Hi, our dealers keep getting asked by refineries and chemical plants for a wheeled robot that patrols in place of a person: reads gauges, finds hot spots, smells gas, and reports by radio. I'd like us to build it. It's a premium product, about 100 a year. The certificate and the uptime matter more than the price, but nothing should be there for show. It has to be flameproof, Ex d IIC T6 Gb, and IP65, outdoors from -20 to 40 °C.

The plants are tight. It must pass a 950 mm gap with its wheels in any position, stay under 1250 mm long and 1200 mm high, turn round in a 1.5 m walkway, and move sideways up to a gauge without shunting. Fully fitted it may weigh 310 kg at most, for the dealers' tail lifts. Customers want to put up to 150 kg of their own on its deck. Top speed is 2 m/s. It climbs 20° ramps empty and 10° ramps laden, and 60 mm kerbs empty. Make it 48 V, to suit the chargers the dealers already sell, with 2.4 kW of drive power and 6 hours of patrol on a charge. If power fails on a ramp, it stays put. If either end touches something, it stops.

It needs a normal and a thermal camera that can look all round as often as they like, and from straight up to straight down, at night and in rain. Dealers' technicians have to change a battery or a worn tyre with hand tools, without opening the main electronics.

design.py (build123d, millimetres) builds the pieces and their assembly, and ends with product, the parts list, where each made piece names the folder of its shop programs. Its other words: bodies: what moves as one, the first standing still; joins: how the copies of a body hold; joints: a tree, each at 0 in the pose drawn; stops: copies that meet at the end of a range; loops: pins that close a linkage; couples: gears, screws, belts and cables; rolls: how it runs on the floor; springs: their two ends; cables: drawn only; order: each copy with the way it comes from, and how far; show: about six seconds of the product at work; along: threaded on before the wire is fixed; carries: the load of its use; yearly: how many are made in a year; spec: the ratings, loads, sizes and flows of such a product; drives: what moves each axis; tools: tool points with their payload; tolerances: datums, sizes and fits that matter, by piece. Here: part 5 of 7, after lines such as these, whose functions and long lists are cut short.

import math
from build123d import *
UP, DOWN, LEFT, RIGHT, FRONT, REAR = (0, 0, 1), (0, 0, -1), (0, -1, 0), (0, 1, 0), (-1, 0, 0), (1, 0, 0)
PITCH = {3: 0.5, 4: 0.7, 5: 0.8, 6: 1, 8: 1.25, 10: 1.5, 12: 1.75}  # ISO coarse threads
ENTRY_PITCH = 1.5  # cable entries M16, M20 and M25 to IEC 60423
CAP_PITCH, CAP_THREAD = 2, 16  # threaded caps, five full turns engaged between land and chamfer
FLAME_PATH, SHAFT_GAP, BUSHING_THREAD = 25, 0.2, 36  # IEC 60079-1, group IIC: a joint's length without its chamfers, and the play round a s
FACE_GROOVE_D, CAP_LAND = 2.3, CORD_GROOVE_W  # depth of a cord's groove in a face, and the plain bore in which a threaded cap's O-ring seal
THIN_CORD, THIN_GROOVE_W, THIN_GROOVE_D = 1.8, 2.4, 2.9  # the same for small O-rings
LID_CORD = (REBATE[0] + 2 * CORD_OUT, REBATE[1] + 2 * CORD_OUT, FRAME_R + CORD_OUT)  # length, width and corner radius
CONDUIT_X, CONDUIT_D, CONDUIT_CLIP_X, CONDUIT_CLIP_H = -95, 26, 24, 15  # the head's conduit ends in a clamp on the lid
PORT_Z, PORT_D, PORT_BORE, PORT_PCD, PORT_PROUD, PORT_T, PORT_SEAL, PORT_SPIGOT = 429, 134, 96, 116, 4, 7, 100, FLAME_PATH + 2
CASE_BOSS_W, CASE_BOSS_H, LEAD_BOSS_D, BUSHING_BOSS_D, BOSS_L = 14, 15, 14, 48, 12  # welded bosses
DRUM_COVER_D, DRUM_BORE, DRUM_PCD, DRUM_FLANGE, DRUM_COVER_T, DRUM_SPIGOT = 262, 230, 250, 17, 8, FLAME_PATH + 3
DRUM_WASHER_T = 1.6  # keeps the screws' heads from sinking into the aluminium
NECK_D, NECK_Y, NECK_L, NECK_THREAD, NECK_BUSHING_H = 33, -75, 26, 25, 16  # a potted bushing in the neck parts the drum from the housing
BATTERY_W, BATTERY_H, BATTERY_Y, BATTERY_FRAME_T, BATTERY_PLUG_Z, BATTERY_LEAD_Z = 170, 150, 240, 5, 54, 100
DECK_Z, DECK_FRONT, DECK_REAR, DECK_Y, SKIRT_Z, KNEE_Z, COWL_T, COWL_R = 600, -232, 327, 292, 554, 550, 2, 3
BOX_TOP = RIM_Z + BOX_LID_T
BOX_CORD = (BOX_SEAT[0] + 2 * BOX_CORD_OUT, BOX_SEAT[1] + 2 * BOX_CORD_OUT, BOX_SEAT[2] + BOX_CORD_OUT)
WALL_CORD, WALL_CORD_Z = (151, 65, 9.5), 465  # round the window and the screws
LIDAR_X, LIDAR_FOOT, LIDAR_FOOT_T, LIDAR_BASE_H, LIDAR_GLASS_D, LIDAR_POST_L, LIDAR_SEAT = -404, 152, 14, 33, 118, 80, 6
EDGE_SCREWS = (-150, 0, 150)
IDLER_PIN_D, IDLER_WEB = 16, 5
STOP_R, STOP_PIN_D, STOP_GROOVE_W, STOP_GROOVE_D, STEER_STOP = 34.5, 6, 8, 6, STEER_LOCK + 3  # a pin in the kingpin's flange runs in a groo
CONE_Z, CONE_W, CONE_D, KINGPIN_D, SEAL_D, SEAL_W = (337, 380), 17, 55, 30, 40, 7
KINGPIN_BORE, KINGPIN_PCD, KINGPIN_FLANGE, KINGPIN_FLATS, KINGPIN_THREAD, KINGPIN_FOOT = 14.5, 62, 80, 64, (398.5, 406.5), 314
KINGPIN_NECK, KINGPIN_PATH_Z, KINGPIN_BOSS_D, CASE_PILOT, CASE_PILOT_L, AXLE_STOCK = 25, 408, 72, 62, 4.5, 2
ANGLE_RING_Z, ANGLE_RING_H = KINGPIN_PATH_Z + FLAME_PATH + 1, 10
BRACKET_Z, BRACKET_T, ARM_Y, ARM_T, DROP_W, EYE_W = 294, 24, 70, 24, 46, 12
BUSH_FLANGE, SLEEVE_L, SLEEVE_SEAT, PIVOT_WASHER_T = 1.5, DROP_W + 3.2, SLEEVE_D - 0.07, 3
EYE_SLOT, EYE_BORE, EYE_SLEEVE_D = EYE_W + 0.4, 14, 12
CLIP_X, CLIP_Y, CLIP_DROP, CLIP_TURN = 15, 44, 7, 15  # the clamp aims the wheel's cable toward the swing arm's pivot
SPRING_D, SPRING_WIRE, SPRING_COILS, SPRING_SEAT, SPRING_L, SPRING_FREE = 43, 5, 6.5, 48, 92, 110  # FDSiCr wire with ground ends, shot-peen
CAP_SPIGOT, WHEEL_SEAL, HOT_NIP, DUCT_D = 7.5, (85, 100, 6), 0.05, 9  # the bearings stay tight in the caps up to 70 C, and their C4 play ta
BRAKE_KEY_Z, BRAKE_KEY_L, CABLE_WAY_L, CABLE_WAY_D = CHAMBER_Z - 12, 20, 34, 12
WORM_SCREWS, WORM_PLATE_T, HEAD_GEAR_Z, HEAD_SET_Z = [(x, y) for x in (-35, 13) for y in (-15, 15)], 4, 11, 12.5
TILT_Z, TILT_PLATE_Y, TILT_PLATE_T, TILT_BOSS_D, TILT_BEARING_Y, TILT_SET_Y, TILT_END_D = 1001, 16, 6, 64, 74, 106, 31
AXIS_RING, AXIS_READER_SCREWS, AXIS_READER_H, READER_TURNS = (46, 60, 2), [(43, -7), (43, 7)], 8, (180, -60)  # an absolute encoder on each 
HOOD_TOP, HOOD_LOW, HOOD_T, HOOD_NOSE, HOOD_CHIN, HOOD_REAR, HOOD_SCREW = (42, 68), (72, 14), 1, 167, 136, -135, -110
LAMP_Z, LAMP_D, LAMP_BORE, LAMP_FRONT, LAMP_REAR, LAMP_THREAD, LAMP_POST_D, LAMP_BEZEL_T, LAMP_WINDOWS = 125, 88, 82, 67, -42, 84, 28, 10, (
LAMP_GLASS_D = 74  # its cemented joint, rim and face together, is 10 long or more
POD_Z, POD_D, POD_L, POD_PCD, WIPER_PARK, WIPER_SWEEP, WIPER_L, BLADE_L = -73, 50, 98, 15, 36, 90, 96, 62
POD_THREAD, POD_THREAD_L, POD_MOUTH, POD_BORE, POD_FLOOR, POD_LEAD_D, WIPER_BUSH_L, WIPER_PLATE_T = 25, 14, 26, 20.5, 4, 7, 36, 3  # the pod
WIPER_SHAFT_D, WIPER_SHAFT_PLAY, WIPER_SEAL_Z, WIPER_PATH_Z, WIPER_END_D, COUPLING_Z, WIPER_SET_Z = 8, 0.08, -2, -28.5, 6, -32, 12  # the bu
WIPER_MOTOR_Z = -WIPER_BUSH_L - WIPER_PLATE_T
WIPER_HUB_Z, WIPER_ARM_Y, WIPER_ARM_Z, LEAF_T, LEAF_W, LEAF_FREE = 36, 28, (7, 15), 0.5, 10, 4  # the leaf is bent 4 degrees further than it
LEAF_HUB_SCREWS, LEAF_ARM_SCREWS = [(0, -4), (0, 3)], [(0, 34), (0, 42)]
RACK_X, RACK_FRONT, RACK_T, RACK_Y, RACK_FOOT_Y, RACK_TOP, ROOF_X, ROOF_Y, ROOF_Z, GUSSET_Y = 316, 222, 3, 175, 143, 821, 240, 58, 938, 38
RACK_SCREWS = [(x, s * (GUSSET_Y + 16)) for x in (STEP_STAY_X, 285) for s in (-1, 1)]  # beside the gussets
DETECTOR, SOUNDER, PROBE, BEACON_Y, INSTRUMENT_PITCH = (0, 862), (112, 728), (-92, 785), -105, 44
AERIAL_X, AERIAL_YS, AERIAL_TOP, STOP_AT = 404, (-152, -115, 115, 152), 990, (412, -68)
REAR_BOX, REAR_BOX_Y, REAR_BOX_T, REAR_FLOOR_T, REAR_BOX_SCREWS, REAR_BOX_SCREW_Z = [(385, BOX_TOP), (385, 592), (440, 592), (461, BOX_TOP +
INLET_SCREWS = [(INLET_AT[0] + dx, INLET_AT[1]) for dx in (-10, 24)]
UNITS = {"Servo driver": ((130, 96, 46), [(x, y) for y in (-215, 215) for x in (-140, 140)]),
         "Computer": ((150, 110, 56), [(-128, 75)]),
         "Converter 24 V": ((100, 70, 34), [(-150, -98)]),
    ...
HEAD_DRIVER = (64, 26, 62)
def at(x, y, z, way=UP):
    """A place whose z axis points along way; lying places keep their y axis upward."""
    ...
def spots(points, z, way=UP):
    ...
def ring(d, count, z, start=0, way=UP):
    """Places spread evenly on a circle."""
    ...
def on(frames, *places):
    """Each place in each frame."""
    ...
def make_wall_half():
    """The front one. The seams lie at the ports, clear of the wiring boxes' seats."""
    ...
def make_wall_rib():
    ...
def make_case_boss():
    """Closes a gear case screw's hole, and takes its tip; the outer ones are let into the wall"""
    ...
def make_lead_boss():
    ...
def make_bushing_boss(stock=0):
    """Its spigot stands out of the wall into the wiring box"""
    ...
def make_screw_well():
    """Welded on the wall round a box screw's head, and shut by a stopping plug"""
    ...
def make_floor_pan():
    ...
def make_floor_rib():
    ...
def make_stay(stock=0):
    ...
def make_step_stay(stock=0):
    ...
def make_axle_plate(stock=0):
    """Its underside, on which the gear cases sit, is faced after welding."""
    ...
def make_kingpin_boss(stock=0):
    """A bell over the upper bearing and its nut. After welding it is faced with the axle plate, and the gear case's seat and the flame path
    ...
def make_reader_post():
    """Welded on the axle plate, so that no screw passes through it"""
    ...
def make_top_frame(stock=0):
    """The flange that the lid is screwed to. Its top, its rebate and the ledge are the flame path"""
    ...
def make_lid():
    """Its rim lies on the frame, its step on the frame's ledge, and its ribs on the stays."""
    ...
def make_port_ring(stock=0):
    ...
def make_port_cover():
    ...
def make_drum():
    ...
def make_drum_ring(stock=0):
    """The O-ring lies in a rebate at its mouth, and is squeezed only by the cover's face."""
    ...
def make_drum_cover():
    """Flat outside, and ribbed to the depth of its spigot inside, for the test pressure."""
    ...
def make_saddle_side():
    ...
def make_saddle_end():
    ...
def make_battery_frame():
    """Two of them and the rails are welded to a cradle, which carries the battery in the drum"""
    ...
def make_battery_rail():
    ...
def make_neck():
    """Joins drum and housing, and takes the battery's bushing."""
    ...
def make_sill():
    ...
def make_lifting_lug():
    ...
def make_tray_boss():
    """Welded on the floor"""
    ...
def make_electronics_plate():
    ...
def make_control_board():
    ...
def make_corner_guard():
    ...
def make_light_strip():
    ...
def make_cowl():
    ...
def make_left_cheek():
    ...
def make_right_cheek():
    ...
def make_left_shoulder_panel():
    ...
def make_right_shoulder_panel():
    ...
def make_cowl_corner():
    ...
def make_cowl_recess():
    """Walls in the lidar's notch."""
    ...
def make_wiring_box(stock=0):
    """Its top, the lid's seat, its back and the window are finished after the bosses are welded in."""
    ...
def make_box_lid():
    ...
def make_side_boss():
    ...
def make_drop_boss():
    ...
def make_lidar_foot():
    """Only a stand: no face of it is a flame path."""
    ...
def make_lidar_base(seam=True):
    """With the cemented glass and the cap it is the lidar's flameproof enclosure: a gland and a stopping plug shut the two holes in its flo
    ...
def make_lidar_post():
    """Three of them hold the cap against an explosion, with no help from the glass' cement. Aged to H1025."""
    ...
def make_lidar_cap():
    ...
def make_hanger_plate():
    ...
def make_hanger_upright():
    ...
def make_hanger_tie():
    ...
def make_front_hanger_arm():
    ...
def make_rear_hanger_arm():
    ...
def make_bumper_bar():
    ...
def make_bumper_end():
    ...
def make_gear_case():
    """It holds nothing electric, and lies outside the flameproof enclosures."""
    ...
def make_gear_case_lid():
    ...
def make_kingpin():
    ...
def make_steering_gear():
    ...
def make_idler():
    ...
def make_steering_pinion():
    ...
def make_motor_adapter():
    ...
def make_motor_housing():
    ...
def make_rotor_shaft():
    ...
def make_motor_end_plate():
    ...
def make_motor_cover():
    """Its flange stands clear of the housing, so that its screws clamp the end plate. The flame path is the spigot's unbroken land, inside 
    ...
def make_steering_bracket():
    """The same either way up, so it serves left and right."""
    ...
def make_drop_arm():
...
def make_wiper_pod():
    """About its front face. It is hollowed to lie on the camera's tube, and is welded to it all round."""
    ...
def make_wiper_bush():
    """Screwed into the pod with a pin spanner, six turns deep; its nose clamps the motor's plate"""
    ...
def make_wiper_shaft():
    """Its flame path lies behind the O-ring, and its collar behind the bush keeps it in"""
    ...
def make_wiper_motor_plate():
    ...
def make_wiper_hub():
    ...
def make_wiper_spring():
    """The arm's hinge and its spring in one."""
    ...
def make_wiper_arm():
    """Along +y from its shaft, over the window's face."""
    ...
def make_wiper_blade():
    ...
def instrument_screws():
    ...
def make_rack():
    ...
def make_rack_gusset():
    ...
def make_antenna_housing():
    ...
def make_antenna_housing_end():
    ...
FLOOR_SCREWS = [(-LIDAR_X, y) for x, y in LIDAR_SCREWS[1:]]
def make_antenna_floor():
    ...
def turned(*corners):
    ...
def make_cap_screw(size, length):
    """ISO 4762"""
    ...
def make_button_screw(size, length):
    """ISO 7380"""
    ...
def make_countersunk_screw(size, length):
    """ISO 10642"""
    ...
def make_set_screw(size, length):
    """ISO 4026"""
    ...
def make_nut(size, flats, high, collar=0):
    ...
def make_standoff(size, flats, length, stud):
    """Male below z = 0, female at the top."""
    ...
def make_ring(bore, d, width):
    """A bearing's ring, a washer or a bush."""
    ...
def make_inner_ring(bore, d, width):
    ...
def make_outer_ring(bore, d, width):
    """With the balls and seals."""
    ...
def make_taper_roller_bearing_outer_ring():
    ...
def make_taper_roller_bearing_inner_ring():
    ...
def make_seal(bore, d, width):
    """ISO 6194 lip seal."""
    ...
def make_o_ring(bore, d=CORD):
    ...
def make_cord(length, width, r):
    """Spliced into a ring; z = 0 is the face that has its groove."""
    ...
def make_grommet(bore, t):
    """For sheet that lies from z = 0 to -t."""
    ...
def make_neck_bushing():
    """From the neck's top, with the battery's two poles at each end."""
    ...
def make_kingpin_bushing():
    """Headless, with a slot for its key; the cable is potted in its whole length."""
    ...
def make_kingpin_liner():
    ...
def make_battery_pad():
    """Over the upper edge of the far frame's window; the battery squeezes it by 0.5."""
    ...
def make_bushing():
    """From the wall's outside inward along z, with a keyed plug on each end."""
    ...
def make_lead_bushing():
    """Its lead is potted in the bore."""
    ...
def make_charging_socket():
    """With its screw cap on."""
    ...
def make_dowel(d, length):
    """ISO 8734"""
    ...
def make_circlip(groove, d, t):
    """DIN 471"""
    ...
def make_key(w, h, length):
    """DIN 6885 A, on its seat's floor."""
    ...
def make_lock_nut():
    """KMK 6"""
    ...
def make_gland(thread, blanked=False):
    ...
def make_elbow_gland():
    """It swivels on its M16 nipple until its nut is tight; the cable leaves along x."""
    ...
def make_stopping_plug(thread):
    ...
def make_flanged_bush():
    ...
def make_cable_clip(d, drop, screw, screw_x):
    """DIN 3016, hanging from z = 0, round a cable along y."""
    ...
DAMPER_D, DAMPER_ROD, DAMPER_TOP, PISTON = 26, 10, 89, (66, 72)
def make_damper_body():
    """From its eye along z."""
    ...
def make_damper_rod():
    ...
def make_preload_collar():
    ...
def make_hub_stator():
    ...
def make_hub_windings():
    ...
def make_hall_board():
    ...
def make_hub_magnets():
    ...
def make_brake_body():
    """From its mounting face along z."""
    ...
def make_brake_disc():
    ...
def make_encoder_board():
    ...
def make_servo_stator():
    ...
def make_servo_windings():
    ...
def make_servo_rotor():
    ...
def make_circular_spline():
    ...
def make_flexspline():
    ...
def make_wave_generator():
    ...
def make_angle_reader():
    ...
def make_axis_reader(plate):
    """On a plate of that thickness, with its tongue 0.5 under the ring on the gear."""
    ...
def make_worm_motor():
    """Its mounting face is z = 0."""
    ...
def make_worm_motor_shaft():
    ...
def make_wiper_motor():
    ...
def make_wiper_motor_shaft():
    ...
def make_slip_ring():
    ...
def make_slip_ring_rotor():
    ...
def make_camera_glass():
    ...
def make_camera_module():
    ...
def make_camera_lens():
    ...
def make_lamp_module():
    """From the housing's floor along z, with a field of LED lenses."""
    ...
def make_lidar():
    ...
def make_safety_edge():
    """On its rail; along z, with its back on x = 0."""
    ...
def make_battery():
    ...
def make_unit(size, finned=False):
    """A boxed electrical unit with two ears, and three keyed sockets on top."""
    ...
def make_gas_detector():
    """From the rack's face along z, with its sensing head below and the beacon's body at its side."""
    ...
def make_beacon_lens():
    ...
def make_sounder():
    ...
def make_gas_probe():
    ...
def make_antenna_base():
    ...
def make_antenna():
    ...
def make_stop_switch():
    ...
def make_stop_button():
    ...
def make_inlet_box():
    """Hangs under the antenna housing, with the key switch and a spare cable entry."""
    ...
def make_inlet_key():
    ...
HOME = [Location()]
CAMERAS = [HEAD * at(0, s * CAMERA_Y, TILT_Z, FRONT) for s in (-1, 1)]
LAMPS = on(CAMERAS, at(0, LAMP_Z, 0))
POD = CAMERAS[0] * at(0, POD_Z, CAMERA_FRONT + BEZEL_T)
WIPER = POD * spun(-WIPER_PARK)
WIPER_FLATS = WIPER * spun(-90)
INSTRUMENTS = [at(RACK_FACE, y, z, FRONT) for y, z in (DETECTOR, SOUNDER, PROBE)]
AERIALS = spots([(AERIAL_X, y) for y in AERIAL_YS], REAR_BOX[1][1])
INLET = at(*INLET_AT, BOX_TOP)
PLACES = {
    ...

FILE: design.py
    "Left hood": CAMERAS[:1],
    "Right hood": CAMERAS[1:],
    "Hood spacer": on(CAMERAS, at(0, 0, HOOD_SCREW, RIGHT)),
    "Hood screw": on(CAMERAS, at(0, HOOD_TOP[1], HOOD_SCREW, RIGHT)),
    "Lamp socket": on(CAMERAS, at(0, 0, 0, RIGHT)),
    "Lamp post": on(CAMERAS, at(0, 0, 0, RIGHT)),
    "Lamp post O-ring": on(CAMERAS, at(0, HOOD_SEAT - CAP_LAND + THIN_GROOVE_W / 2, 0, RIGHT)),
    "Lamp nut": on(CAMERAS, at(0, LAMP_NUT_Z, 0, LEFT)),
    "Lamp housing": LAMPS,
    "Left lamp bezel": [LAMPS[0] * at(0, 0, LAMP_FRONT)],
    "Right lamp bezel": [LAMPS[1] * at(0, 0, LAMP_FRONT)],
    "Lamp O-ring": on(LAMPS, at(0, 0, LAMP_FRONT - CAP_LAND / 2)),
    "Frosted lamp glass": [LAMPS[0] * at(0, 0, LAMP_FRONT)],
    "Clear lamp glass": [LAMPS[1] * at(0, 0, LAMP_FRONT)],
    "Lamp module": on(LAMPS, at(0, 0, LAMP_REAR + 12)),
    "Lamp module screw": on(LAMPS, *ring(58, 2, LAMP_REAR + 15)),
    "Wiper pod": [POD],
    "Pod liner": [CAMERAS[0] * at(0, POD_LINER_Y, POD_CABLE_Z, LEFT)],
    "Wiper bush": [POD],
    "Wiper bush O-ring": [POD * at(0, 0, -(1 + CAP_LAND) / 2)],
    "Wiper motor plate": [POD * at(0, 0, WIPER_MOTOR_Z)],
    "Wiper motor": [POD * at(0, 0, WIPER_MOTOR_Z)],
    "Wiper motor shaft": [WIPER_FLATS * at(0, 0, WIPER_MOTOR_Z)],
    "Wiper motor screw": on([POD], *ring(POD_PCD, 2, -WIPER_BUSH_L)),
    "Wiper shaft": [WIPER_FLATS],
    "Coupling screw": [WIPER_FLATS * at(6.5, 0, COUPLING_Z, REAR)],
    "Wiper O-ring": [POD * at(0, 0, WIPER_SEAL_Z)],
    "Wiper hub": [WIPER],
    "Wiper spring": [WIPER],
    "Wiper spring screw": on([WIPER], *spots(LEAF_HUB_SCREWS, WIPER_HUB_Z + LEAF_T), *spots(LEAF_ARM_SCREWS, WIPER_ARM_Z[1] + LEAF_T)),
    "Wiper arm": [WIPER],
    "Wiper set screw": [WIPER * at(0, -7.5, WIPER_SET_Z, LEFT)],
    "Wiper blade": [WIPER * at(0, WIPER_L - BLADE_L - 2, 0) * Rot(90, 0, 0) * at(0, 0, -BLADE_L)],
    "Rack": HOME,
    "Rack gusset": [at(0, s * GUSSET_Y, 0, LEFT) for s in (-1, 1)],
    "Rack screw": spots(RACK_SCREWS, DECK_Z + RACK_T),
    "Gas detector": INSTRUMENTS[:1],
    "Beacon lens": [INSTRUMENTS[0] * at(-BEACON_Y, 37, 30, RIGHT)],
    "Sounder": INSTRUMENTS[1:2],
    "Gas probe": INSTRUMENTS[2:],
    "Probe gland": [INSTRUMENTS[2] * at(0, -44, 33, LEFT)],
    "Instrument screw": [at(RACK_X, y, z, REAR) for y, z in instrument_screws()],
    "Antenna floor": HOME,
    "Antenna housing": HOME,
    "Antenna housing end": [at(0, s * (REAR_BOX_Y + REAR_BOX_T / 2), 0, LEFT) for s in (-1, 1)],
    "Floor screw": spots(FLOOR_SCREWS + INLET_SCREWS, BOX_TOP + REAR_FLOOR_T),
    "Housing screw": [at(x, s * (REAR_BOX_Y + REAR_BOX_T), REAR_BOX_SCREW_Z, (0, s, 0)) for s in (-1, 1) for x in REAR_BOX_SCREWS],
    "Antenna base": AERIALS,
    "Antenna": AERIALS,
    "Antenna nut": on(AERIALS, at(0, 0, -REAR_BOX_T, DOWN)),
    "Stop switch": [at(*STOP_AT, REAR_BOX[1][1])],
    "Stop button": [at(*STOP_AT, REAR_BOX[1][1])],
    "Stop nut": [at(*STOP_AT, REAR_BOX[1][1] - REAR_BOX_T, DOWN)],
    "Inlet box": [INLET],
    "Inlet key": [INLET * at(8, -34, -30, LEFT)],
    "Inlet gland": [INLET * at(-4, -22, -76, LEFT)],
}


def copies(name, piece):
    return [place * piece for place in PLACES[name]]


if __name__ == "__main__":
    assembly = Compound(children=[
        *copies("Wall half", make_wall_half()),  # Wall half
        *copies("Wall rib", make_wall_rib()),  # Wall rib
        *copies("Floor pan", make_floor_pan()),  # Floor pan
        *copies("Floor rib", make_floor_rib()),  # Floor rib
        *copies("Stay", make_stay()),  # Stay
        *copies("Step stay", make_step_stay()),  # Step stay
        *copies("Axle plate", make_axle_plate()),  # Axle plate
        *copies("Kingpin boss", make_kingpin_boss()),  # Kingpin boss
        *copies("Reader post", make_reader_post()),  # Reader post
        *copies("Case boss", make_case_boss()),  # Case boss
        *copies("Top frame", make_top_frame()),  # Top frame
        *copies("Port ring", make_port_ring()),  # Port ring
        *copies("Lead boss", make_lead_boss()),  # Lead boss
        *copies("Lead bushing", make_lead_bushing()),  # Lead bushing
        *copies("Bushing boss", make_bushing_boss()),  # Bushing boss
        *copies("Wall bushing", make_bushing()),  # Wall bushing
        *copies("Screw well", make_screw_well()),  # Screw well
        *copies("Well plug", make_stopping_plug(16)),  # Well plug
        *copies("Tray boss", make_tray_boss()),  # Tray boss
        *copies("Drum", make_drum()),  # Drum
        *copies("Drum ring", make_drum_ring()),  # Drum ring
        *copies("Battery frame", make_battery_frame()),  # Battery frame
        *copies("Battery rail", make_battery_rail()),  # Battery rail
        *copies("Neck", make_neck()),  # Neck
        *copies("Saddle side", make_saddle_side()),  # Saddle side
        *copies("Saddle end", make_saddle_end()),  # Saddle end
        *copies("Sill", make_sill()),  # Sill
        *copies("Lifting lug", make_lifting_lug()),  # Lifting lug
        *copies("Lid", make_lid()),  # Lid
        *copies("Lid cord", make_cord(*LID_CORD)),  # Lid cord
        *copies("Lid screw", make_cap_screw(6, 16)),  # Lid screw
        *copies("Stay washer", make_ring(10.7, 18, 1.5)),  # Stay washer
        *copies("Stay screw", make_cap_screw(10, 40)),  # Stay screw
        *copies("Port cover", make_port_cover()),  # Port cover
        *copies("Port O-ring", make_o_ring(PORT_SEAL)),  # Port O-ring
        *copies("Port screw", make_countersunk_screw(5, 16)),  # Port screw
        *copies("Drum cover", make_drum_cover()),  # Drum cover
        *copies("Drum O-ring", make_o_ring(DRUM_BORE + 1)),  # Drum O-ring

        *copies("Drum washer", make_ring(6.4, 11, DRUM_WASHER_T)),  # Drum washer
        *copies("Drum screw", make_cap_screw(6, 18)),  # Drum screw
        *copies("Battery", make_battery()),  # Battery
        *copies("Battery pad", make_battery_pad()),  # Battery pad
        *copies("Battery screw", make_cap_screw(6, 12)),  # Battery screw
        *copies("Corner guard", make_corner_guard()),  # Corner guard
        *copies("Light strip", make_light_strip()),  # Light strip
        *copies("Deck pillar", make_standoff(6, 17, 72, 9)),  # Deck pillar
        *copies("Conduit clip", make_cable_clip(CONDUIT_D, CONDUIT_CLIP_H, 6, CONDUIT_CLIP_X)),  # Conduit clip
        *copies("Conduit clip screw", make_cap_screw(6, 10)),  # Conduit clip screw
        *copies("Cowl", make_cowl()),  # Cowl
        *copies("Left cheek", make_left_cheek()),  # Left cheek
        *copies("Right cheek", make_right_cheek()),  # Right cheek
        *copies("Cowl corner", make_cowl_corner()),  # Cowl corner
        *copies("Cowl recess", make_cowl_recess()),  # Cowl recess
        *copies("Left shoulder panel", make_left_shoulder_panel()),  # Left shoulder panel
        *copies("Right shoulder panel", make_right_shoulder_panel()),  # Right shoulder panel
        *copies("Plate grommet", make_grommet(26, BATTERY_FRAME_T)),  # Plate grommet
        *copies("Neck bushing", make_neck_bushing()),  # Neck bushing
        *copies("Electronics plate", make_electronics_plate()),  # Electronics plate
        *copies("Tray screw", make_cap_screw(6, 10)),  # Tray screw
        *copies("Servo driver", make_unit(UNITS["Servo driver"][0], True)),  # Servo driver
        *copies("Computer", make_unit(UNITS["Computer"][0], True)),  # Computer
        *copies("Converter 24 V", make_unit(UNITS["Converter 24 V"][0], True)),  # Converter 24 V
        *copies("Converter 12 V", make_unit(UNITS["Converter 12 V"][0], True)),  # Converter 12 V
        *copies("Fuse block", make_unit(UNITS["Fuse block"][0])),  # Fuse block
        *copies("Router", make_unit(UNITS["Router"][0])),  # Router
        *copies("Safety relay", make_unit(UNITS["Safety relay"][0])),  # Safety relay
        *copies("Contactor", make_unit(UNITS["Contactor"][0])),  # Contactor
        *copies("Main fuse", make_unit(UNITS["Main fuse"][0])),  # Main fuse
        *copies("Distribution block", make_unit(UNITS["Distribution block"][0])),  # Distribution block
        *copies("Isolator", make_unit(UNITS["Isolator"][0])),  # Isolator
        *copies("Gyroscope", make_unit(UNITS["Gyroscope"][0])),  # Gyroscope
        *copies("Unit screw", make_cap_screw(4, 8)),  # Unit screw
        *copies("Board post", make_standoff(3, 5.5, 10, 5)),  # Board post
        *copies("Control board", make_control_board()),  # Control board
        *copies("Board screw", make_cap_screw(3, 6)),  # Board screw
        *copies("Wiring box", make_wiring_box()),  # Wiring box
        *copies("Side boss", make_side_boss()),  # Side boss
        *copies("Drop boss", make_drop_boss()),  # Drop boss
        *copies("Box screw", make_cap_screw(8, 16)),  # Box screw
        *copies("Box lid cord", make_cord(*BOX_CORD)),  # Box lid cord
        *copies("Wall cord", make_cord(*WALL_CORD)),  # Wall cord
        *copies("Box gland", make_gland(20)),  # Box gland
        *copies("Box lid", make_box_lid()),  # Box lid
        *copies("Box lid screw", make_cap_screw(5, 20)),  # Box lid screw
        *copies("Side gland", make_gland(25)),  # Side gland
        *copies("Spare gland", make_gland(25, blanked=True)),  # Spare gland
        *copies("Charging socket", make_charging_socket()),  # Charging socket
        *copies("Stopping plug", make_stopping_plug(25)),  # Stopping plug
        *copies("Rack gland", make_gland(25)),  # Rack gland
        *copies("Drop gland", make_gland(16)),  # Drop gland
        *copies("Lidar foot", make_lidar_foot()),  # Lidar foot
        *copies("Lidar base", make_lidar_base()),  # Lidar base
        *copies("Lidar base screw", make_cap_screw(5, 45)),  # Lidar base screw
        *copies("Lidar", make_lidar()),  # Lidar
        *copies("Lidar screw", make_cap_screw(6, 12)),  # Lidar screw
        *copies("Lidar plug", make_stopping_plug(16)),  # Lidar plug
        *copies("Lidar gland", make_gland(16)),  # Lidar gland
        *copies("Lidar glass", make_ring(LIDAR_GLASS_D - 10, LIDAR_GLASS_D, LIDAR_POST_L + 2 * LIDAR_SEAT)),  # Lidar glass
        *copies("Lidar post", make_lidar_post()),  # Lidar post
        *copies("Lidar cap", make_lidar_cap()),  # Lidar cap
        *copies("Lidar cap screw", make_countersunk_screw(4, 25)),  # Lidar cap screw
        *copies("Hanger plate", make_hanger_plate()),  # Hanger plate
        *copies("Hanger upright", make_hanger_upright()),  # Hanger upright
        *copies("Hanger tie", make_hanger_tie()),  # Hanger tie
        *copies("Front hanger arm", make_front_hanger_arm()),  # Front hanger arm
        *copies("Rear hanger arm", make_rear_hanger_arm()),  # Rear hanger arm
        *copies("Bumper bar", make_bumper_bar()),  # Bumper bar
        *copies("Bumper end", make_bumper_end()),  # Bumper end
        *copies("Safety edge", make_safety_edge()),  # Safety edge
        *copies("Edge screw", make_cap_screw(5, 12)),  # Edge screw
        *copies("Hanger screw", make_cap_screw(8, 16)),  # Hanger screw
        *copies("Gear case", make_gear_case()),  # Gear case
        *copies("Gear case lid", make_gear_case_lid()),  # Gear case lid
        *copies("Case lid screw", make_cap_screw(4, 12)),  # Case lid screw
        *copies("Case screw", make_cap_screw(8, 60)),  # Case screw
        *copies("Kingpin bearing cup", make_taper_roller_bearing_outer_ring()),  # Kingpin bearing cup
        *copies("Kingpin bearing cone", make_taper_roller_bearing_inner_ring()),  # Kingpin bearing cone
        *copies("Kingpin seal", make_seal(SEAL_D, CONE_D, SEAL_W)),  # Kingpin seal
        *copies("Kingpin", make_kingpin()),  # Kingpin
        *copies("Kingpin bushing", make_kingpin_bushing()),  # Kingpin bushing
        *copies("Kingpin liner", make_kingpin_liner()),  # Kingpin liner
        *copies("Steering stop pin", make_dowel(STOP_PIN_D, 16)),  # Steering stop pin
        *copies("Kingpin key", make_key(8, 7, 20)),  # Kingpin key
        *copies("Steering gear", make_steering_gear()),  # Steering gear
        *copies("Kingpin nut", make_lock_nut()),  # Kingpin nut
        *copies("Angle ring", make_ring(KINGPIN_NECK + 0.03, 41, ANGLE_RING_H)),  # Angle ring
        *copies("Angle reader", make_angle_reader()),  # Angle reader
        *copies("Reader screw", make_cap_screw(4, 12)),  # Reader screw
        *copies("Idler", make_idler()),  # Idler
        *copies("Idler bearing", make_ring(16.03, 22, 16)),  # Idler bearing
        *copies("Idler pin", make_dowel(IDLER_PIN_D, 40)),  # Idler pin
        *copies("Steering pinion", make_steering_pinion()),  # Steering pinion
        *copies("Pinion bearing inner ring", make_inner_ring(30, 47, 9)),  # Pinion bearing inner ring
        *copies("Pinion bearing outer ring", make_outer_ring(30, 47, 9)),  # Pinion bearing outer ring
        *copies("Pinion top bearing inner ring", make_inner_ring(15, 24, 5)),  # Pinion top bearing inner ring
        *copies("Pinion top bearing outer ring", make_outer_ring(15, 24, 5)),  # Pinion top bearing outer ring
        *copies("Motor adapter", make_motor_adapter()),  # Motor adapter
        *copies("Adapter screw", make_cap_screw(5, 16)),  # Adapter screw
        *copies("Circular spline", make_circular_spline()),  # Circular spline
        *copies("Flexspline", make_flexspline()),  # Flexspline
        *copies("Wave generator", make_wave_generator()),  # Wave generator
        *copies("Spline screw", make_cap_screw(3, 12)),  # Spline screw
        *copies("Flexspline screw", make_cap_screw(5, 10)),  # Flexspline screw
        *copies("Generator washer", make_ring(4.3, 12, 1.6)),  # Generator washer
        *copies("Generator screw", make_cap_screw(4, 8)),  # Generator screw
        *copies("Motor housing", make_motor_housing()),  # Motor housing
        *copies("Motor screw", make_cap_screw(5, 16)),  # Motor screw
        *copies("Steering stator", make_servo_stator()),  # Steering stator
        *copies("Steering windings", make_servo_windings()),  # Steering windings
        *copies("Steering rotor", make_servo_rotor()),  # Steering rotor
        *copies("Rotor shaft", make_rotor_shaft()),  # Rotor shaft
        *copies("Rotor bearing inner ring", make_inner_ring(12, 28, 8)),  # Rotor bearing inner ring
        *copies("Rotor bearing outer ring", make_outer_ring(12, 28, 8)),  # Rotor bearing outer ring
        *copies("Motor end plate", make_motor_end_plate()),  # Motor end plate
        *copies("Motor encoder", make_encoder_board()),  # Motor encoder
        *copies("Motor magnet", turned((0, 0), (6, 0), (6, 3), (0, 3))),  # Motor magnet
        *copies("Motor encoder screw", make_cap_screw(3, 12)),  # Motor encoder screw
        *copies("Motor cover", make_motor_cover()),  # Motor cover
        *copies("Motor O-ring", make_o_ring(67)),  # Motor O-ring
        *copies("Motor cover screw", make_cap_screw(4, 16)),  # Motor cover screw
        *copies("Motor gland", make_gland(16)),  # Motor gland
        *copies("Steering bracket", make_steering_bracket()),  # Steering bracket
        *copies("Bracket washer", make_ring(8.7, 13.5, 2.5)),  # Bracket washer
        *copies("Bracket screw", make_cap_screw(8, 35)),  # Bracket screw
        *copies("Cable clip", make_cable_clip(10, CLIP_DROP, 5, CLIP_X)),  # Cable clip
        *copies("Clip screw", make_cap_screw(5, 12)),  # Clip screw
        *copies("Drop arm", make_drop_arm()),  # Drop arm
        *copies("Drop arm screw", make_cap_screw(8, 40)),  # Drop arm screw
        *copies("Swing arm", make_swing_arm()),  # Swing arm
        *copies("Pivot bush", make_flanged_bush()),  # Pivot bush
        *copies("Pivot sleeve", make_pivot_sleeve()),  # Pivot sleeve
        *copies("Pivot washer", make_ring(8.4, 30, PIVOT_WASHER_T)),  # Pivot washer
        *copies("Pivot screw", make_cap_screw(8, 70)),  # Pivot screw
        *copies("Pivot nut", make_nut(8, 13, 6.8, 2.4)),  # Pivot nut
        *copies("Damper body", make_damper_body()),  # Damper body
        *copies("Damper rod", make_damper_rod()),  # Damper rod
        *copies("Eye bush", make_ring(EYE_SLEEVE_D + 0.05, EYE_BORE, EYE_W)),  # Eye bush
        *copies("Eye sleeve", make_ring(8.1, EYE_SLEEVE_D, EYE_SLOT)),  # Eye sleeve
        *copies("Preload collar", make_preload_collar()),  # Preload collar
        *copies("Spring", make_spring()),  # Spring
        *copies("Upper eye screw", make_cap_screw(8, 40)),  # Upper eye screw
        *copies("Lower eye screw", make_cap_screw(8, 35)),  # Lower eye screw
        *copies("Lower eye nut", make_nut(8, 13, 6.8, 2.4)),  # Lower eye nut
        *copies("Motor carrier", make_motor_carrier()),  # Motor carrier
        *copies("Arm screw", make_cap_screw(6, 35)),  # Arm screw
        *copies("Carrier gland", make_elbow_gland()),  # Carrier gland
        *copies("Carrier plug", make_stopping_plug(16)),  # Carrier plug
        *copies("Spindle", make_spindle()),  # Spindle
        *copies("Spindle screw", make_cap_screw(6, 16)),  # Spindle screw
        *copies("Inner wheel bearing inner ring", make_inner_ring(55, 80, 13)),  # Inner wheel bearing inner ring
        *copies("Inner wheel bearing outer ring", make_outer_ring(55, 80, 13)),  # Inner wheel bearing outer ring
        *copies("Outer wheel bearing inner ring", make_inner_ring(30, 55, 13)),  # Outer wheel bearing inner ring
        *copies("Outer wheel bearing outer ring", make_outer_ring(30, 55, 13)),  # Outer wheel bearing outer ring
        *copies("Inner circlip", make_circlip(52, 62, 2)),  # Inner circlip
        *copies("Outer circlip", make_circlip(28.6, 35.6, 1.5)),  # Outer circlip
        *copies("Wheel seal", make_seal(*WHEEL_SEAL)),  # Wheel seal
        *copies("Stator key", make_key(8, 7, 32)),  # Stator key
        *copies("Hub stator", make_hub_stator()),  # Hub stator
        *copies("Hub windings", make_hub_windings()),  # Hub windings
        *copies("Hall board", make_hall_board()),  # Hall board
        *copies("Hub magnets", make_hub_magnets()),  # Hub magnets
        *copies("Rotor shell", make_rotor_shell()),  # Rotor shell
        *copies("Inner cap", make_inner_cap()),  # Inner cap
        *copies("Hub cap", make_hub_cap()),  # Hub cap
        *copies("Inner cap screw", make_button_screw(4, 12)),  # Inner cap screw
        *copies("Hub cap screw", make_button_screw(4, 12)),  # Hub cap screw
        *copies("Rim", make_rim()),  # Rim
        *copies("Tyre", make_tyre()),  # Tyre
        *copies("Rim screw", make_cap_screw(5, 12)),  # Rim screw
        *copies("Brake shaft", make_brake_shaft()),  # Brake shaft
        *copies("Brake shaft bearing inner ring", make_inner_ring(15, 24, 5)),  # Brake shaft bearing inner ring
        *copies("Brake shaft bearing outer ring", make_outer_ring(15, 24, 5)),  # Brake shaft bearing outer ring
        *copies("Brake key", make_key(5, 5, BRAKE_KEY_L)),  # Brake key
        *copies("Brake body", make_brake_body()),  # Brake body
        *copies("Brake disc", make_brake_disc()),  # Brake disc
        *copies("Brake screw", make_cap_screw(5, 35)),  # Brake screw
        *copies("Wheel encoder", make_encoder_board()),  # Wheel encoder
        *copies("Wheel magnet", turned((0, 0), (6, 0), (6, 3), (0, 3))),  # Wheel magnet
        *copies("Wheel encoder screw", make_cap_screw(3, 12)),  # Wheel encoder screw
        *copies("Brake cover", make_brake_cover()),  # Brake cover
        *copies("Brake O-ring", make_o_ring(125, THIN_CORD)),  # Brake O-ring
        *copies("Brake cover screw", make_cap_screw(4, 12)),  # Brake cover screw
        *copies("Head foot", make_head_foot()),  # Head foot
        *copies("Foot boss", make_foot_boss()),  # Foot boss
        *copies("Foot gland", make_gland(20)),  # Foot gland
        *copies("Head base", make_head_base()),  # Head base
        *copies("Head flange", make_head_flange()),  # Head flange
        *copies("Head entry", make_head_entry()),  # Head entry
        *copies("Head gland", make_gland(25, blanked=True)),  # Head gland
        *copies("Foot screw", make_countersunk_screw(6, 20)),  # Foot screw
        *copies("Pan deck", make_pan_deck()),  # Pan deck
        *copies("Collar screw", make_button_screw(5, 16)),  # Collar screw
        *copies("Head bearing inner ring", make_inner_ring(35, 55, 10)),  # Head bearing inner ring
        *copies("Head bearing outer ring", make_outer_ring(35, 55, 10)),  # Head bearing outer ring
        *copies("Head seal", make_seal(SEAL_D, 55, SEAL_W)),  # Head seal
        *copies("Pan circlip", make_circlip(33, 40.8, 1.5)),  # Pan circlip
        *copies("Pan post", make_standoff(5, 10, 50, 6)),  # Pan post
        *copies("Pan motor plate", make_pan_motor_plate()),  # Pan motor plate
        *copies("Pan plate screw", make_cap_screw(5, 10)),  # Pan plate screw
        *copies("Worm motor", make_worm_motor()),  # Worm motor
        *copies("Worm motor shaft", make_worm_motor_shaft()),  # Worm motor shaft
        *copies("Pan motor screw", make_countersunk_screw(4, 10)),  # Pan motor screw
        *copies("Tilt motor screw", make_countersunk_screw(4, 12)),  # Tilt motor screw
        *copies("Head pinion", make_head_pinion()),  # Head pinion
        *copies("Head gear", make_head_gear()),  # Head gear
        *copies("Axis ring", make_ring(*AXIS_RING)),  # Axis ring
        *copies("Pan reader", make_axis_reader(WORM_PLATE_T)),  # Pan reader
        *copies("Tilt reader", make_axis_reader(TILT_PLATE_T)),  # Tilt reader
        *copies("Axis reader screw", make_cap_screw(3, 12)),  # Axis reader screw
        *copies("Pinion set screw", make_set_screw(4, 6)),  # Pinion set screw
        *copies("Gear set screw", make_set_screw(5, 8)),  # Gear set screw
        *copies("Slip ring", make_slip_ring()),  # Slip ring
        *copies("Slip ring rotor", make_slip_ring_rotor()),  # Slip ring rotor
        *copies("Slip ring screw", make_cap_screw(3, 6)),  # Slip ring screw
        *copies("Turntable", make_turntable()),  # Turntable
        *copies("Column", make_column()),  # Column
        *copies("Column cap", make_column_cap()),  # Column cap
        *copies("Column O-ring", make_o_ring(150)),  # Column O-ring
        *copies("Tilt boss", make_tilt_boss()),  # Tilt boss
        *copies("Tilt bracket", make_tilt_bracket()),  # Tilt bracket
        *copies("Tilt bracket screw", make_cap_screw(5, 12)),  # Tilt bracket screw
        *copies("Head driver", make_unit(HEAD_DRIVER)),  # Head driver
        *copies("Head driver screw", make_cap_screw(4, 8)),  # Head driver screw
        *copies("Tilt shaft", make_tilt_shaft()),  # Tilt shaft
        *copies("Tilt stop pin", make_dowel(STOP_PIN_D, 14)),  # Tilt stop pin
        *copies("Camera hub", make_camera_hub()),  # Camera hub
        *copies("Hub set screw", make_set_screw(6, 10)),  # Hub set screw
        *copies("Left camera tube", make_left_camera_tube()),  # Left camera tube
        *copies("Right camera tube", make_right_camera_tube()),  # Right camera tube
        *copies("Camera bezel", make_camera_bezel()),  # Camera bezel
        *copies("Camera cap", make_camera_cap()),  # Camera cap
        *copies("Camera O-ring", make_o_ring(109)),  # Camera O-ring
        *copies("Camera glass", make_camera_glass()),  # Camera glass
        *copies("Thermal window", make_camera_glass()),  # Thermal window
        *copies("Zoom camera", make_camera_module()),  # Zoom camera
        *copies("Zoom camera lens", make_camera_lens()),  # Zoom camera lens
        *copies("Thermal camera", make_camera_module()),  # Thermal camera
        *copies("Thermal camera lens", make_camera_lens()),  # Thermal camera lens
        *copies("Camera screw", make_cap_screw(4, 10)),  # Camera screw
        *copies("Left hood", make_left_hood()),  # Left hood
        *copies("Right hood", make_right_hood()),  # Right hood
        *copies("Hood spacer", make_hood_spacer()),  # Hood spacer
        *copies("Hood screw", make_button_screw(4, 8)),  # Hood screw
        *copies("Lamp socket", make_lamp_socket()),  # Lamp socket
        *copies("Lamp post", make_lamp_post()),  # Lamp post
        *copies("Lamp post O-ring", make_o_ring(13, THIN_CORD)),  # Lamp post O-ring
        *copies("Lamp nut", make_nut(16, 24, 8)),  # Lamp nut
        *copies("Lamp housing", make_lamp_housing()),  # Lamp housing
        *copies("Left lamp bezel", make_left_lamp_bezel()),  # Left lamp bezel
        *copies("Right lamp bezel", make_right_lamp_bezel()),  # Right lamp bezel
        *copies("Lamp O-ring", make_o_ring(79)),  # Lamp O-ring
        *copies("Frosted lamp glass", turned((0, 0), (LAMP_GLASS_D, 0), (LAMP_GLASS_D, 6), (0, 6))),  # Frosted lamp glass
        *copies("Clear lamp glass", turned((0, 0), (LAMP_GLASS_D, 0), (LAMP_GLASS_D, 6), (0, 6))),  # Clear lamp glass
        *copies("Lamp module", make_lamp_module()),  # Lamp module
        *copies("Lamp module screw", make_cap_screw(4, 8)),  # Lamp module screw
        *copies("Wiper pod", make_wiper_pod()),  # Wiper pod
        *copies("Pod liner", make_ring(5, POD_LEAD_D - 0.1, POD_LINER_L)),  # Pod liner
        *copies("Wiper bush", make_wiper_bush()),  # Wiper bush
        *copies("Wiper bush O-ring", make_o_ring(23, THIN_CORD)),  # Wiper bush O-ring
        *copies("Wiper motor plate", make_wiper_motor_plate()),  # Wiper motor plate
        *copies("Wiper motor", make_wiper_motor()),  # Wiper motor
        *copies("Wiper motor shaft", make_wiper_motor_shaft()),  # Wiper motor shaft
        *copies("Wiper motor screw", make_countersunk_screw(3, 8)),  # Wiper motor screw
        *copies("Wiper shaft", make_wiper_shaft()),  # Wiper shaft
        *copies("Coupling screw", make_set_screw(3, 5)),  # Coupling screw
        *copies("Wiper O-ring", make_o_ring(5, THIN_CORD)),  # Wiper O-ring
        *copies("Wiper hub", make_wiper_hub()),  # Wiper hub
        *copies("Wiper spring", make_wiper_spring()),  # Wiper spring
        *copies("Wiper spring screw", make_button_screw(3, 6)),  # Wiper spring screw
        *copies("Wiper arm", make_wiper_arm()),  # Wiper arm
        *copies("Wiper set screw", make_set_screw(4, 5)),  # Wiper set screw
        *copies("Wiper blade", make_wiper_blade()),  # Wiper blade
        *copies("Rack", make_rack()),  # Rack
        *copies("Rack gusset", make_rack_gusset()),  # Rack gusset
        *copies("Rack screw", make_button_screw(6, 16)),  # Rack screw
        *copies("Gas detector", make_gas_detector()),  # Gas detector
        *copies("Beacon lens", make_beacon_lens()),  # Beacon lens
        *copies("Sounder", make_sounder()),  # Sounder
        *copies("Gas probe", make_gas_probe()),  # Gas probe
        *copies("Probe gland", make_gland(20, blanked=True)),  # Probe gland
        *copies("Instrument screw", make_cap_screw(5, 10)),  # Instrument screw
        *copies("Antenna floor", make_antenna_floor()),  # Antenna floor
        *copies("Antenna housing", make_antenna_housing()),  # Antenna housing
        *copies("Antenna housing end", make_antenna_housing_end()),  # Antenna housing end
        *copies("Floor screw", make_cap_screw(5, 10)),  # Floor screw
        *copies("Housing screw", make_button_screw(4, 6)),  # Housing screw
        *copies("Antenna base", make_antenna_base()),  # Antenna base
        *copies("Antenna", make_antenna()),  # Antenna
        *copies("Antenna nut", make_nut(12, 18, 6)),  # Antenna nut
        *copies("Stop switch", make_stop_switch()),  # Stop switch
        *copies("Stop button", make_stop_button()),  # Stop button
        *copies("Stop nut", make_nut(22, 27, 5)),  # Stop nut
        *copies("Inlet box", make_inlet_box()),  # Inlet box
        *copies("Inlet key", make_inlet_key()),  # Inlet key
        *copies("Inlet gland", make_gland(20, blanked=True)),  # Inlet gland
    ])


# ---------------------------------------------------------------- the product

STEEL, HOUSING_STEEL, C45, ALLOY, INOX = "mild steel S235", "structural steel S355", "steel C45", "alloy steel 42CrMo4", "stainless steel 304"
ALU, STRONG_ALU, SHEET_ALU = "aluminium 6061-T6", "aluminium 7075-T6", "aluminium 5052-H32"
RACE, BRASS, NBR, PLASTIC, LAMINATIONS, MAGNETS = "bearing steel 100Cr6", "brass", "rubber NBR", "PA6-GF30 V0", "laminated silicon steel", "steel ring with neodymium magnets"
RED, CREAM, GOLD, DARK, SLATE, GREY = "#d2303f paint", "#fbf6dc paint", "#cfab52 anodised aluminium", "#2b2c30 paint", "#73849a paint", "#d9d9dc paint"
POLISHED, BLACKED = "chrome", "blackened steel"


def made(folder, material, finish, threads=None):
    return {"folder": folder, "material": material, "finish": finish, **({"threads": threads} if threads else {})}


def bought(name, finish=None, material=None, grams=None, threads=None, **more):
    entry = {"bought": name, "finish": finish, "material": material, "grams": grams, "threads": threads, **more}
    return {word: value for word, value in entry.items() if value}


def thread(male, d, z0, z1, pitch=None):
    """A thread on the piece's z axis."""
    return {"male": male, "d": d, "pitch": pitch or PITCH[d], "from": [0, 0, z0], "to": [0, 0, z1]}


def tapped(size, mouth, floor):
    return {"male": False, "d": size, "pitch": PITCH[size], "from": list(mouth), "to": list(floor)}


def standoff_threads(size, length, stud):
    return [thread(True, size, 0, -stud), thread(False, size, length, length - min(3 * size + 6, length - 2))]


def cap_thread(d):
    return [thread(True, d, -CAP_LAND, -CAP_THREAD, CAP_PITCH)]


INSTRUMENT_THREADS = [tapped(5, (s * INSTRUMENT_PITCH / 2, 0, 0), (s * INSTRUMENT_PITCH / 2, 0, 9)) for s in (-1, 1)]
SMALL_PLUG = bought("flameproof stopping plug M16 x 1.5", "brass", BRASS, 14, [thread(True, 16, 0, -10, ENTRY_PITCH)])
KEY_SWITCH = "flameproof key switch box 48 V 2 A, four contacts: off, on, and a spring-return override position"

PIECES = {
    "Wall half": made("wall_half", HOUSING_STEEL, RED),
    "Wall rib": made("wall_rib", HOUSING_STEEL, RED),
    "Floor pan": made("floor_pan", HOUSING_STEEL, RED),
    "Floor rib": made("floor_rib", HOUSING_STEEL, RED),
    "Stay": made("stay", HOUSING_STEEL, RED),
    "Step stay": made("step_stay", HOUSING_STEEL, RED),
    "Axle plate": made("axle_plate", HOUSING_STEEL, RED),
    "Kingpin boss": made("kingpin_boss", HOUSING_STEEL, RED),
    "Reader post": made("reader_post", STEEL, RED),
    "Case boss": made("case_boss", HOUSING_STEEL, RED),
    "Top frame": made("top_frame", HOUSING_STEEL, RED),
    "Port ring": made("port_ring", HOUSING_STEEL, RED),
    "Lead boss": made("lead_boss", STEEL, RED),
    "Lead bushing": bought("flameproof line bushing M8, brass, two potted cores", "brass", BRASS, 7, [thread(True, 8, BOSS_L, 2)]),
    "Bushing boss": made("bushing_boss", STEEL, RED),
    "Wall bushing": bought("flameproof line bushing M36 x 1.5, potted, power, signal and coaxial cores, keyed plug on each side", "brass", BRASS, 220, [thread(True, BUSHING_THREAD, BOSS_L, 0, ENTRY_PITCH)]),
    "Screw well": made("screw_well", STEEL, RED),
    "Well plug": SMALL_PLUG,
    "Tray boss": made("tray_boss", STEEL, RED),
    "Drum": made("drum", HOUSING_STEEL, RED),
    "Drum ring": made("drum_ring", HOUSING_STEEL, RED),
    "Battery frame": made("battery_frame", STEEL, RED),
    "Battery rail": made("battery_rail", STEEL, RED),
    "Neck": made("neck", STEEL, RED),
    "Saddle side": made("saddle_side", HOUSING_STEEL, RED),
    "Saddle end": made("saddle_end", HOUSING_STEEL, RED),
    "Sill": made("sill", STEEL, RED),
    "Lifting lug": made("lifting_lug", STEEL, RED),
    "Lid": made("lid", ALU, RED),
    "Lid cord": bought("nbr round cord 3, spliced to a ring", "black rubber", NBR, 21),
    "Lid screw": bought("ISO4762 M6x16"),
    "Stay washer": bought("bonded sealing washer M10, 10.7 x 18 x 1.5", "zinc steel", "steel", 1.5),
    "Stay screw": bought("ISO4762 M10x40"),
    "Port cover": made("port_cover", ALU, RED),
    "Port O-ring": bought("ORING 100x3"),
    "Port screw": bought("ISO10642 M5x16"),
    "Drum cover": made("drum_cover", ALU, RED),
    "Drum O-ring": bought("ORING 231x3"),
    "Drum washer": bought("small washer ISO 7092 M6, 300 HV, 6.4 x 11 x 1.6", "blackened steel", "steel", 0.8),
    "Drum screw": bought("ISO4762 M6x18"),  # class 12.9, tightened to 9 kN; 14 kN in the pressure test, against a proof load of 19.5
    "Battery": bought("lithium iron phosphate battery 48 V 50 Ah with thermistor, 150 W heater with thermal cut-out, data lead, and a protection board (BMS) that bars charging below 0 C and heats the cells to 10 C", "#24507a paint", "lithium cells in a steel case", 22300),
    "Battery pad": bought("rubber edge profile for 5 mm plate, 30 long", "black rubber", "rubber EPDM", 2),
    "Battery screw": bought("ISO4762 M6x12"),
    "Corner guard": made("corner_guard", SHEET_ALU, RED),
    "Light strip": bought("potted LED strip 24 V 1 W", "#ecd58e plastic", "silicone", 2),
    "Deck pillar": bought("hexagon standoff M6 x 72, male-female", "aluminium", ALU, 50, standoff_threads(6, 72, 9)),
    "Conduit clip": bought("rubber-lined cable clamp DIN 3016, 26 x 12", "stainless steel", INOX, 14),
    "Conduit clip screw": bought("ISO4762 M6x10"),
    "Cowl": made("cowl", SHEET_ALU, RED),
    "Left cheek": made("left_cheek", SHEET_ALU, RED),
    "Right cheek": made("right_cheek", SHEET_ALU, RED),
    "Cowl corner": made("cowl_corner", SHEET_ALU, RED),
    "Cowl recess": made("cowl_recess", SHEET_ALU, RED),
    "Left shoulder panel": made("left_shoulder_panel", SHEET_ALU, CREAM),
    "Right shoulder panel": made("right_shoulder_panel", SHEET_ALU, CREAM),
    "Plate grommet": bought("rubber grommet 26 x 36 x 5", "black rubber", NBR, 7),
    "Neck bushing": bought("flameproof line bushing M25 x 1.5, potted, two poles 125 A and four signal cores", "brass", BRASS, 120, [thread(True, NECK_THREAD, 0, -16, ENTRY_PITCH)]),
    "Electronics plate": made("electronics_plate", SHEET_ALU, "aluminium"),
    "Tray screw": bought("ISO4762 M6x10"),
    "Servo driver": bought("two-axis servo driver 48 V, 40 A and 15 A peak in the phases, 20 A limit on its supply, CAN, two safe torque off inputs, two for safely limited speed, brake output with a 24 V feed of its own", "black paint", ALU, 480),
    "Computer": bought("fanless industrial computer 12 V 40 W", "dark grey paint", ALU, 950),
    "Converter 24 V": bought("DC-DC converter 48 V to 24 V 15 A", "aluminium", ALU, 380),
    "Converter 12 V": bought("DC-DC converter 48 V to 12 V 15 A", "aluminium", ALU, 260),
    "Fuse block": bought("blade fuse block 32 V, two rails, ten ways", "black plastic", PLASTIC, 110),
    "Router": bought("industrial 4G and Wi-Fi router 12 V 6 W with Ethernet switch", "#30343a paint", ALU, 220),
    "Safety relay": bought("two-channel safety relay 24 V with two 8k2 edge inputs, a monitored two-channel override of 10 s at most with its own two outputs, feedback input and four safe 6 A outputs", "yellow plastic", PLASTIC, 260),
    "Contactor": bought("DC contactor 48 V 200 A with precharge and mirror contact, 24 V coil", "black plastic", PLASTIC, 330),
    "Main fuse": bought("fuse holder with 100 A fuse", "black plastic", PLASTIC, 80),
    "Distribution block": bought("two-pole distribution block 48 V 125 A with branch fuses", "grey plastic", PLASTIC, 240),
    "Isolator": bought("remote battery switch 48 V 200 A, latching, fed from its battery terminal, with on and off inputs", "grey plastic", PLASTIC, 300),
    "Gyroscope": bought("inertial sensor 24 V 0.5 W, CAN", "#1d5fa8 paint", ALU, 60),
    "Unit screw": bought("ISO4762 M4x8"),
    "Board post": bought("hexagon standoff M3 x 10, male-female", "brass", BRASS, 2, standoff_threads(3, 10, 5)),
    "Control board": made("control_board", "FR4", "green"),
    "Board screw": bought("ISO4762 M3x6"),
    "Wiring box": made("wiring_box", ALU, RED),
    "Side boss": made("side_boss", ALU, RED),
    "Drop boss": made("drop_boss", ALU, RED),
    "Box screw": bought("ISO4762 M8x16"),
    "Box lid cord": bought("nbr round cord 3, spliced to a ring", "black rubber", NBR, 4),
    "Wall cord": bought("nbr round cord 3, spliced to a ring", "black rubber", NBR, 4),
    "Box gland": bought("flameproof barrier gland M20 x 1.5, brass, filled with compound round its cables", "brass", BRASS, 95, [thread(True, 20, 0, -9, ENTRY_PITCH)]),
    "Box lid": made("box_lid", ALU, RED),
    "Box lid screw": bought("ISO4762 M5x20"),
    "Side gland": bought("flameproof cable gland M25 x 1.5, brass", "brass", BRASS, 190, [thread(True, 25, 0, -9, ENTRY_PITCH)]),
    "Spare gland": bought("flameproof cable gland M25 x 1.5, brass, with blanking plug", "brass", BRASS, 200, [thread(True, 25, 0, -9, ENTRY_PITCH)]),
    "Charging socket": bought("flameproof charging socket 48 V 20 A, M25 x 1.5, with screw cap; its pilot contact switches the pins on", GREY, ALU, 260, [thread(True, 25, 0, -9, ENTRY_PITCH)]),
    "Stopping plug": bought("flameproof stopping plug M25 x 1.5", "blackened steel", STEEL, 32, [thread(True, 25, 0, -10, ENTRY_PITCH)]),
    "Rack gland": bought("flameproof barrier gland M25 x 1.5, brass, filled with compound round its cables", "brass", BRASS, 190, [thread(True, 25, 0, -9, ENTRY_PITCH)]),
    "Drop gland": bought("flameproof cable gland M16 x 1.5, brass", "brass", BRASS, 55, [thread(True, 16, 0, -9, ENTRY_PITCH)]),
    "Lidar foot": made("lidar_foot", ALU, SLATE),
    "Lidar base": made("lidar_base", ALU, SLATE),
    "Lidar base screw": bought("ISO4762 M5x45"),
    "Lidar": bought("16-line lidar 12 V 12 W, Ethernet", "#10307a paint", ALU, 850, [thread(False, 6, 0, 8)]),
    "Lidar screw": bought("ISO4762 M6x12"),
    "Lidar plug": SMALL_PLUG,
    "Lidar gland": bought("flameproof cable gland M16 x 1.5, brass", "brass", BRASS, 55, [thread(True, 16, 0, -9, ENTRY_PITCH)]),
    "Lidar glass": bought("toughened infrared filter glass tube 118 x 5 x 92", "#1447c8 glass", "glass", 400),
    "Lidar cap": made("lidar_cap", ALU, SLATE),
    "Lidar cap screw": bought("ISO10642 M4x25"),
    "Hanger plate": made("hanger_plate", STEEL, RED),
    "Hanger upright": made("hanger_upright", HOUSING_STEEL, RED),
    "Hanger tie": made("hanger_tie", HOUSING_STEEL, RED),
    "Front hanger arm": made("front_hanger_arm", HOUSING_STEEL, RED),
    "Rear hanger arm": made("rear_hanger_arm", HOUSING_STEEL, RED),
    "Bumper bar": made("bumper_bar", HOUSING_STEEL, RED),
    "Bumper end": made("bumper_end", STEEL, RED),

    "Safety edge": bought("safety edge switch 25 x 28 x 646 on its aluminium rail, 8k2", "#2c2d2f rubber", "rubber EPDM on aluminium", 420, [tapped(5, (0, 0, z), (-11.5, 0, z)) for z in EDGE_SCREWS]),
    "Edge screw": bought("ISO4762 M5x12"),
    "Hanger screw": bought("ISO4762 M8x16"),
    "Gear case": made("gear_case", ALU, GOLD),
    "Gear case lid": made("gear_case_lid", ALU, GOLD),
    "Case lid screw": bought("ISO4762 M4x12"),
    "Case screw": bought("ISO4762 M8x60"),
    "Kingpin bearing cup": bought("taper roller bearing 32006, 30 x 55 x 17", "steel", RACE, 56),
    "Kingpin bearing cone": bought("taper roller bearing 32006, 30 x 55 x 17", "steel", RACE, 114),
    "Kingpin seal": bought("rotary shaft seal 40 x 55 x 7, nbr", "black rubber", NBR, 12),
    "Kingpin": made("kingpin", ALLOY, "zinc steel", [thread(True, KINGPIN_D, *KINGPIN_THREAD, 1.5)]),
    "Kingpin bushing": bought("flameproof line bushing M16 x 1.5, headless, potted on its cable, with loose cores on the inner side", "brass", BRASS, 20, [thread(True, 16, 0, 14, ENTRY_PITCH)]),
    "Kingpin liner": bought("flanged cable bush 12 x 14.4 x 10", "black plastic", "PA6", 1),
    "Steering stop pin": bought("hardened dowel pin ISO 8734 6 x 16", "steel", RACE, 3.5),
    "Kingpin key": bought("parallel key DIN 6885 A 8 x 7 x 20", "steel", C45, 8),
    "Steering gear": made("steering_gear", ALLOY, BLACKED),
    "Kingpin nut": bought("self-locking shaft nut KMK 6, M30 x 1.5", "steel", C45, 60, [thread(False, KINGPIN_D, 0, 9, 1.5)]),  # sets the bearings' preload
    "Angle ring": bought("absolute magnetic encoder ring and reader 41, bore 25, 18 bit", "blackened steel", STEEL, 60),
    "Angle reader": bought("absolute magnetic encoder ring and reader 41, bore 25, 18 bit", "zinc", "zinc", 32),
    "Reader screw": bought("ISO4762 M4x12"),
    "Idler": made("idler", ALLOY, BLACKED),
    "Idler bearing": bought("drawn cup needle bearing HK1616, 16 x 22 x 16", "steel", RACE, 16),
    "Idler pin": bought("hardened and ground shaft 16 h6 x 40", "steel", RACE, 62),
    "Steering pinion": made("steering_pinion", ALLOY, BLACKED),
    "Pinion bearing inner ring": bought("ball bearing 61906-2RS, 30 x 47 x 9", "steel", RACE, 14),
    "Pinion bearing outer ring": bought("ball bearing 61906-2RS, 30 x 47 x 9", "steel", RACE, 34),
    "Pinion top bearing inner ring": bought("BEARING 6802"),
    "Pinion top bearing outer ring": bought("BEARING 6802"),
    "Motor adapter": made("motor_adapter", ALU, GOLD),
    "Adapter screw": bought("ISO4762 M5x16"),
    "Circular spline": bought("strain wave reducer, cup component set 17, 100 to 1, 24 N m", "grey steel", "cast iron", 75),
    "Flexspline": bought("strain wave reducer, cup component set 17, 100 to 1, 24 N m", "steel", "alloy steel", 30),
    "Wave generator": bought("strain wave reducer, cup component set 17, 100 to 1, 24 N m", "steel", RACE, 45),
    "Spline screw": bought("ISO4762 M3x12"),
    "Flexspline screw": bought("ISO4762 M5x10"),
    "Generator washer": bought("heavy washer DIN 7349 M4, 4.3 x 12 x 1.6", "zinc steel", "steel", 1),
    "Generator screw": bought("ISO4762 M4x8"),
    "Motor housing": made("motor_housing", ALU, GOLD),
    "Motor screw": bought("ISO4762 M5x16"),
    "Steering stator": bought("frameless servo motor 70 x 18, bore 40, 48 V 400 W, 1.25 N m", "steel", LAMINATIONS, 220),
    "Steering windings": bought("frameless servo motor 70 x 18, bore 40, 48 V 400 W, 1.25 N m", "copper", "copper", 60),
    "Steering rotor": bought("frameless servo motor 70 x 18, bore 40, 48 V 400 W, 1.25 N m", "nickel", MAGNETS, 110),
    "Rotor shaft": made("rotor_shaft", C45, "steel"),
    "Rotor bearing inner ring": bought("BEARING 6001"),
    "Rotor bearing outer ring": bought("BEARING 6001"),
    "Motor end plate": made("motor_end_plate", ALU, "aluminium"),
    "Motor encoder": bought("on-axis magnetic encoder board 5 V, 14 bit", "green", "FR4", 6),
    "Motor magnet": bought("MAGNET 6x3"),
    "Motor encoder screw": bought("ISO4762 M3x12"),
    "Motor cover": made("motor_cover", ALU, GOLD),
    "Motor O-ring": bought("ORING 67x3"),
    "Motor cover screw": bought("ISO4762 M4x16"),
    "Motor gland": bought("flameproof cable gland M16 x 1.5, brass", "brass", BRASS, 55, [thread(True, 16, 0, -9, ENTRY_PITCH)]),
    "Steering bracket": made("steering_bracket", STRONG_ALU, DARK),
    "Bracket washer": bought("wedge-locking washer pair M8, 8.7 x 13.5 x 2.5", "zinc steel", "steel", 1.5),
    "Bracket screw": bought("ISO4762 M8x35"),
    "Cable clip": bought("rubber-lined cable clamp DIN 3016, 10 x 12", "stainless steel", INOX, 6),
    "Clip screw": bought("ISO4762 M5x12"),
    "Drop arm": made("drop_arm", STRONG_ALU, DARK),
    "Drop arm screw": bought("ISO4762 M8x40"),
    "Swing arm": made("swing_arm", STRONG_ALU, DARK),
    "Pivot bush": bought("flanged composite bush 20 x 23 x 11.5, maintenance-free", "bronze", "phosphor bronze", 11),
    "Pivot sleeve": made("pivot_sleeve", "stainless steel 420", "steel"),
    "Pivot washer": bought("thrust washer 8.4 x 30 x 3, stainless", "stainless steel", INOX, 15),
    "Pivot screw": bought("ISO4762 M8x70"),
    "Pivot nut": bought("ISO7040 M8"),
    "Damper body": bought("coil-over damper, 165 between eyes, 50 stroke", DARK, STEEL, 170, [thread(True, DAMPER_D, 20, 60, 1.5)]),
    "Damper rod": bought("coil-over damper, 165 between eyes, 50 stroke", DARK, STEEL, 110),
    "Eye bush": bought("composite bush 12 x 14 x 12, maintenance-free", "bronze", "phosphor bronze", 4),
    "Eye sleeve": bought("damper's hardened stainless eye sleeve 8 x 12 x 12.4", "steel", "stainless steel 420", 6),
    "Preload collar": bought("damper's preload collar M26 x 1.5", DARK, ALU, 14, [thread(False, DAMPER_D, SPRING_SEAT - 6, SPRING_SEAT + 3, 1.5)]),
    "Spring": made("spring", "spring steel", "#d0121c paint"),
    "Upper eye screw": bought("ISO4762 M8x40"),
    "Lower eye screw": bought("ISO4762 M8x35"),
    "Lower eye nut": bought("ISO7040 M8"),
    "Motor carrier": made("motor_carrier", ALU, GOLD),
    "Arm screw": bought("ISO4762 M6x35"),
    "Carrier gland": bought("flameproof cable gland M16 x 1.5, swivelling 90 degree elbow, brass", "brass", BRASS, 75, [thread(True, 16, 0, -9, ENTRY_PITCH)]),
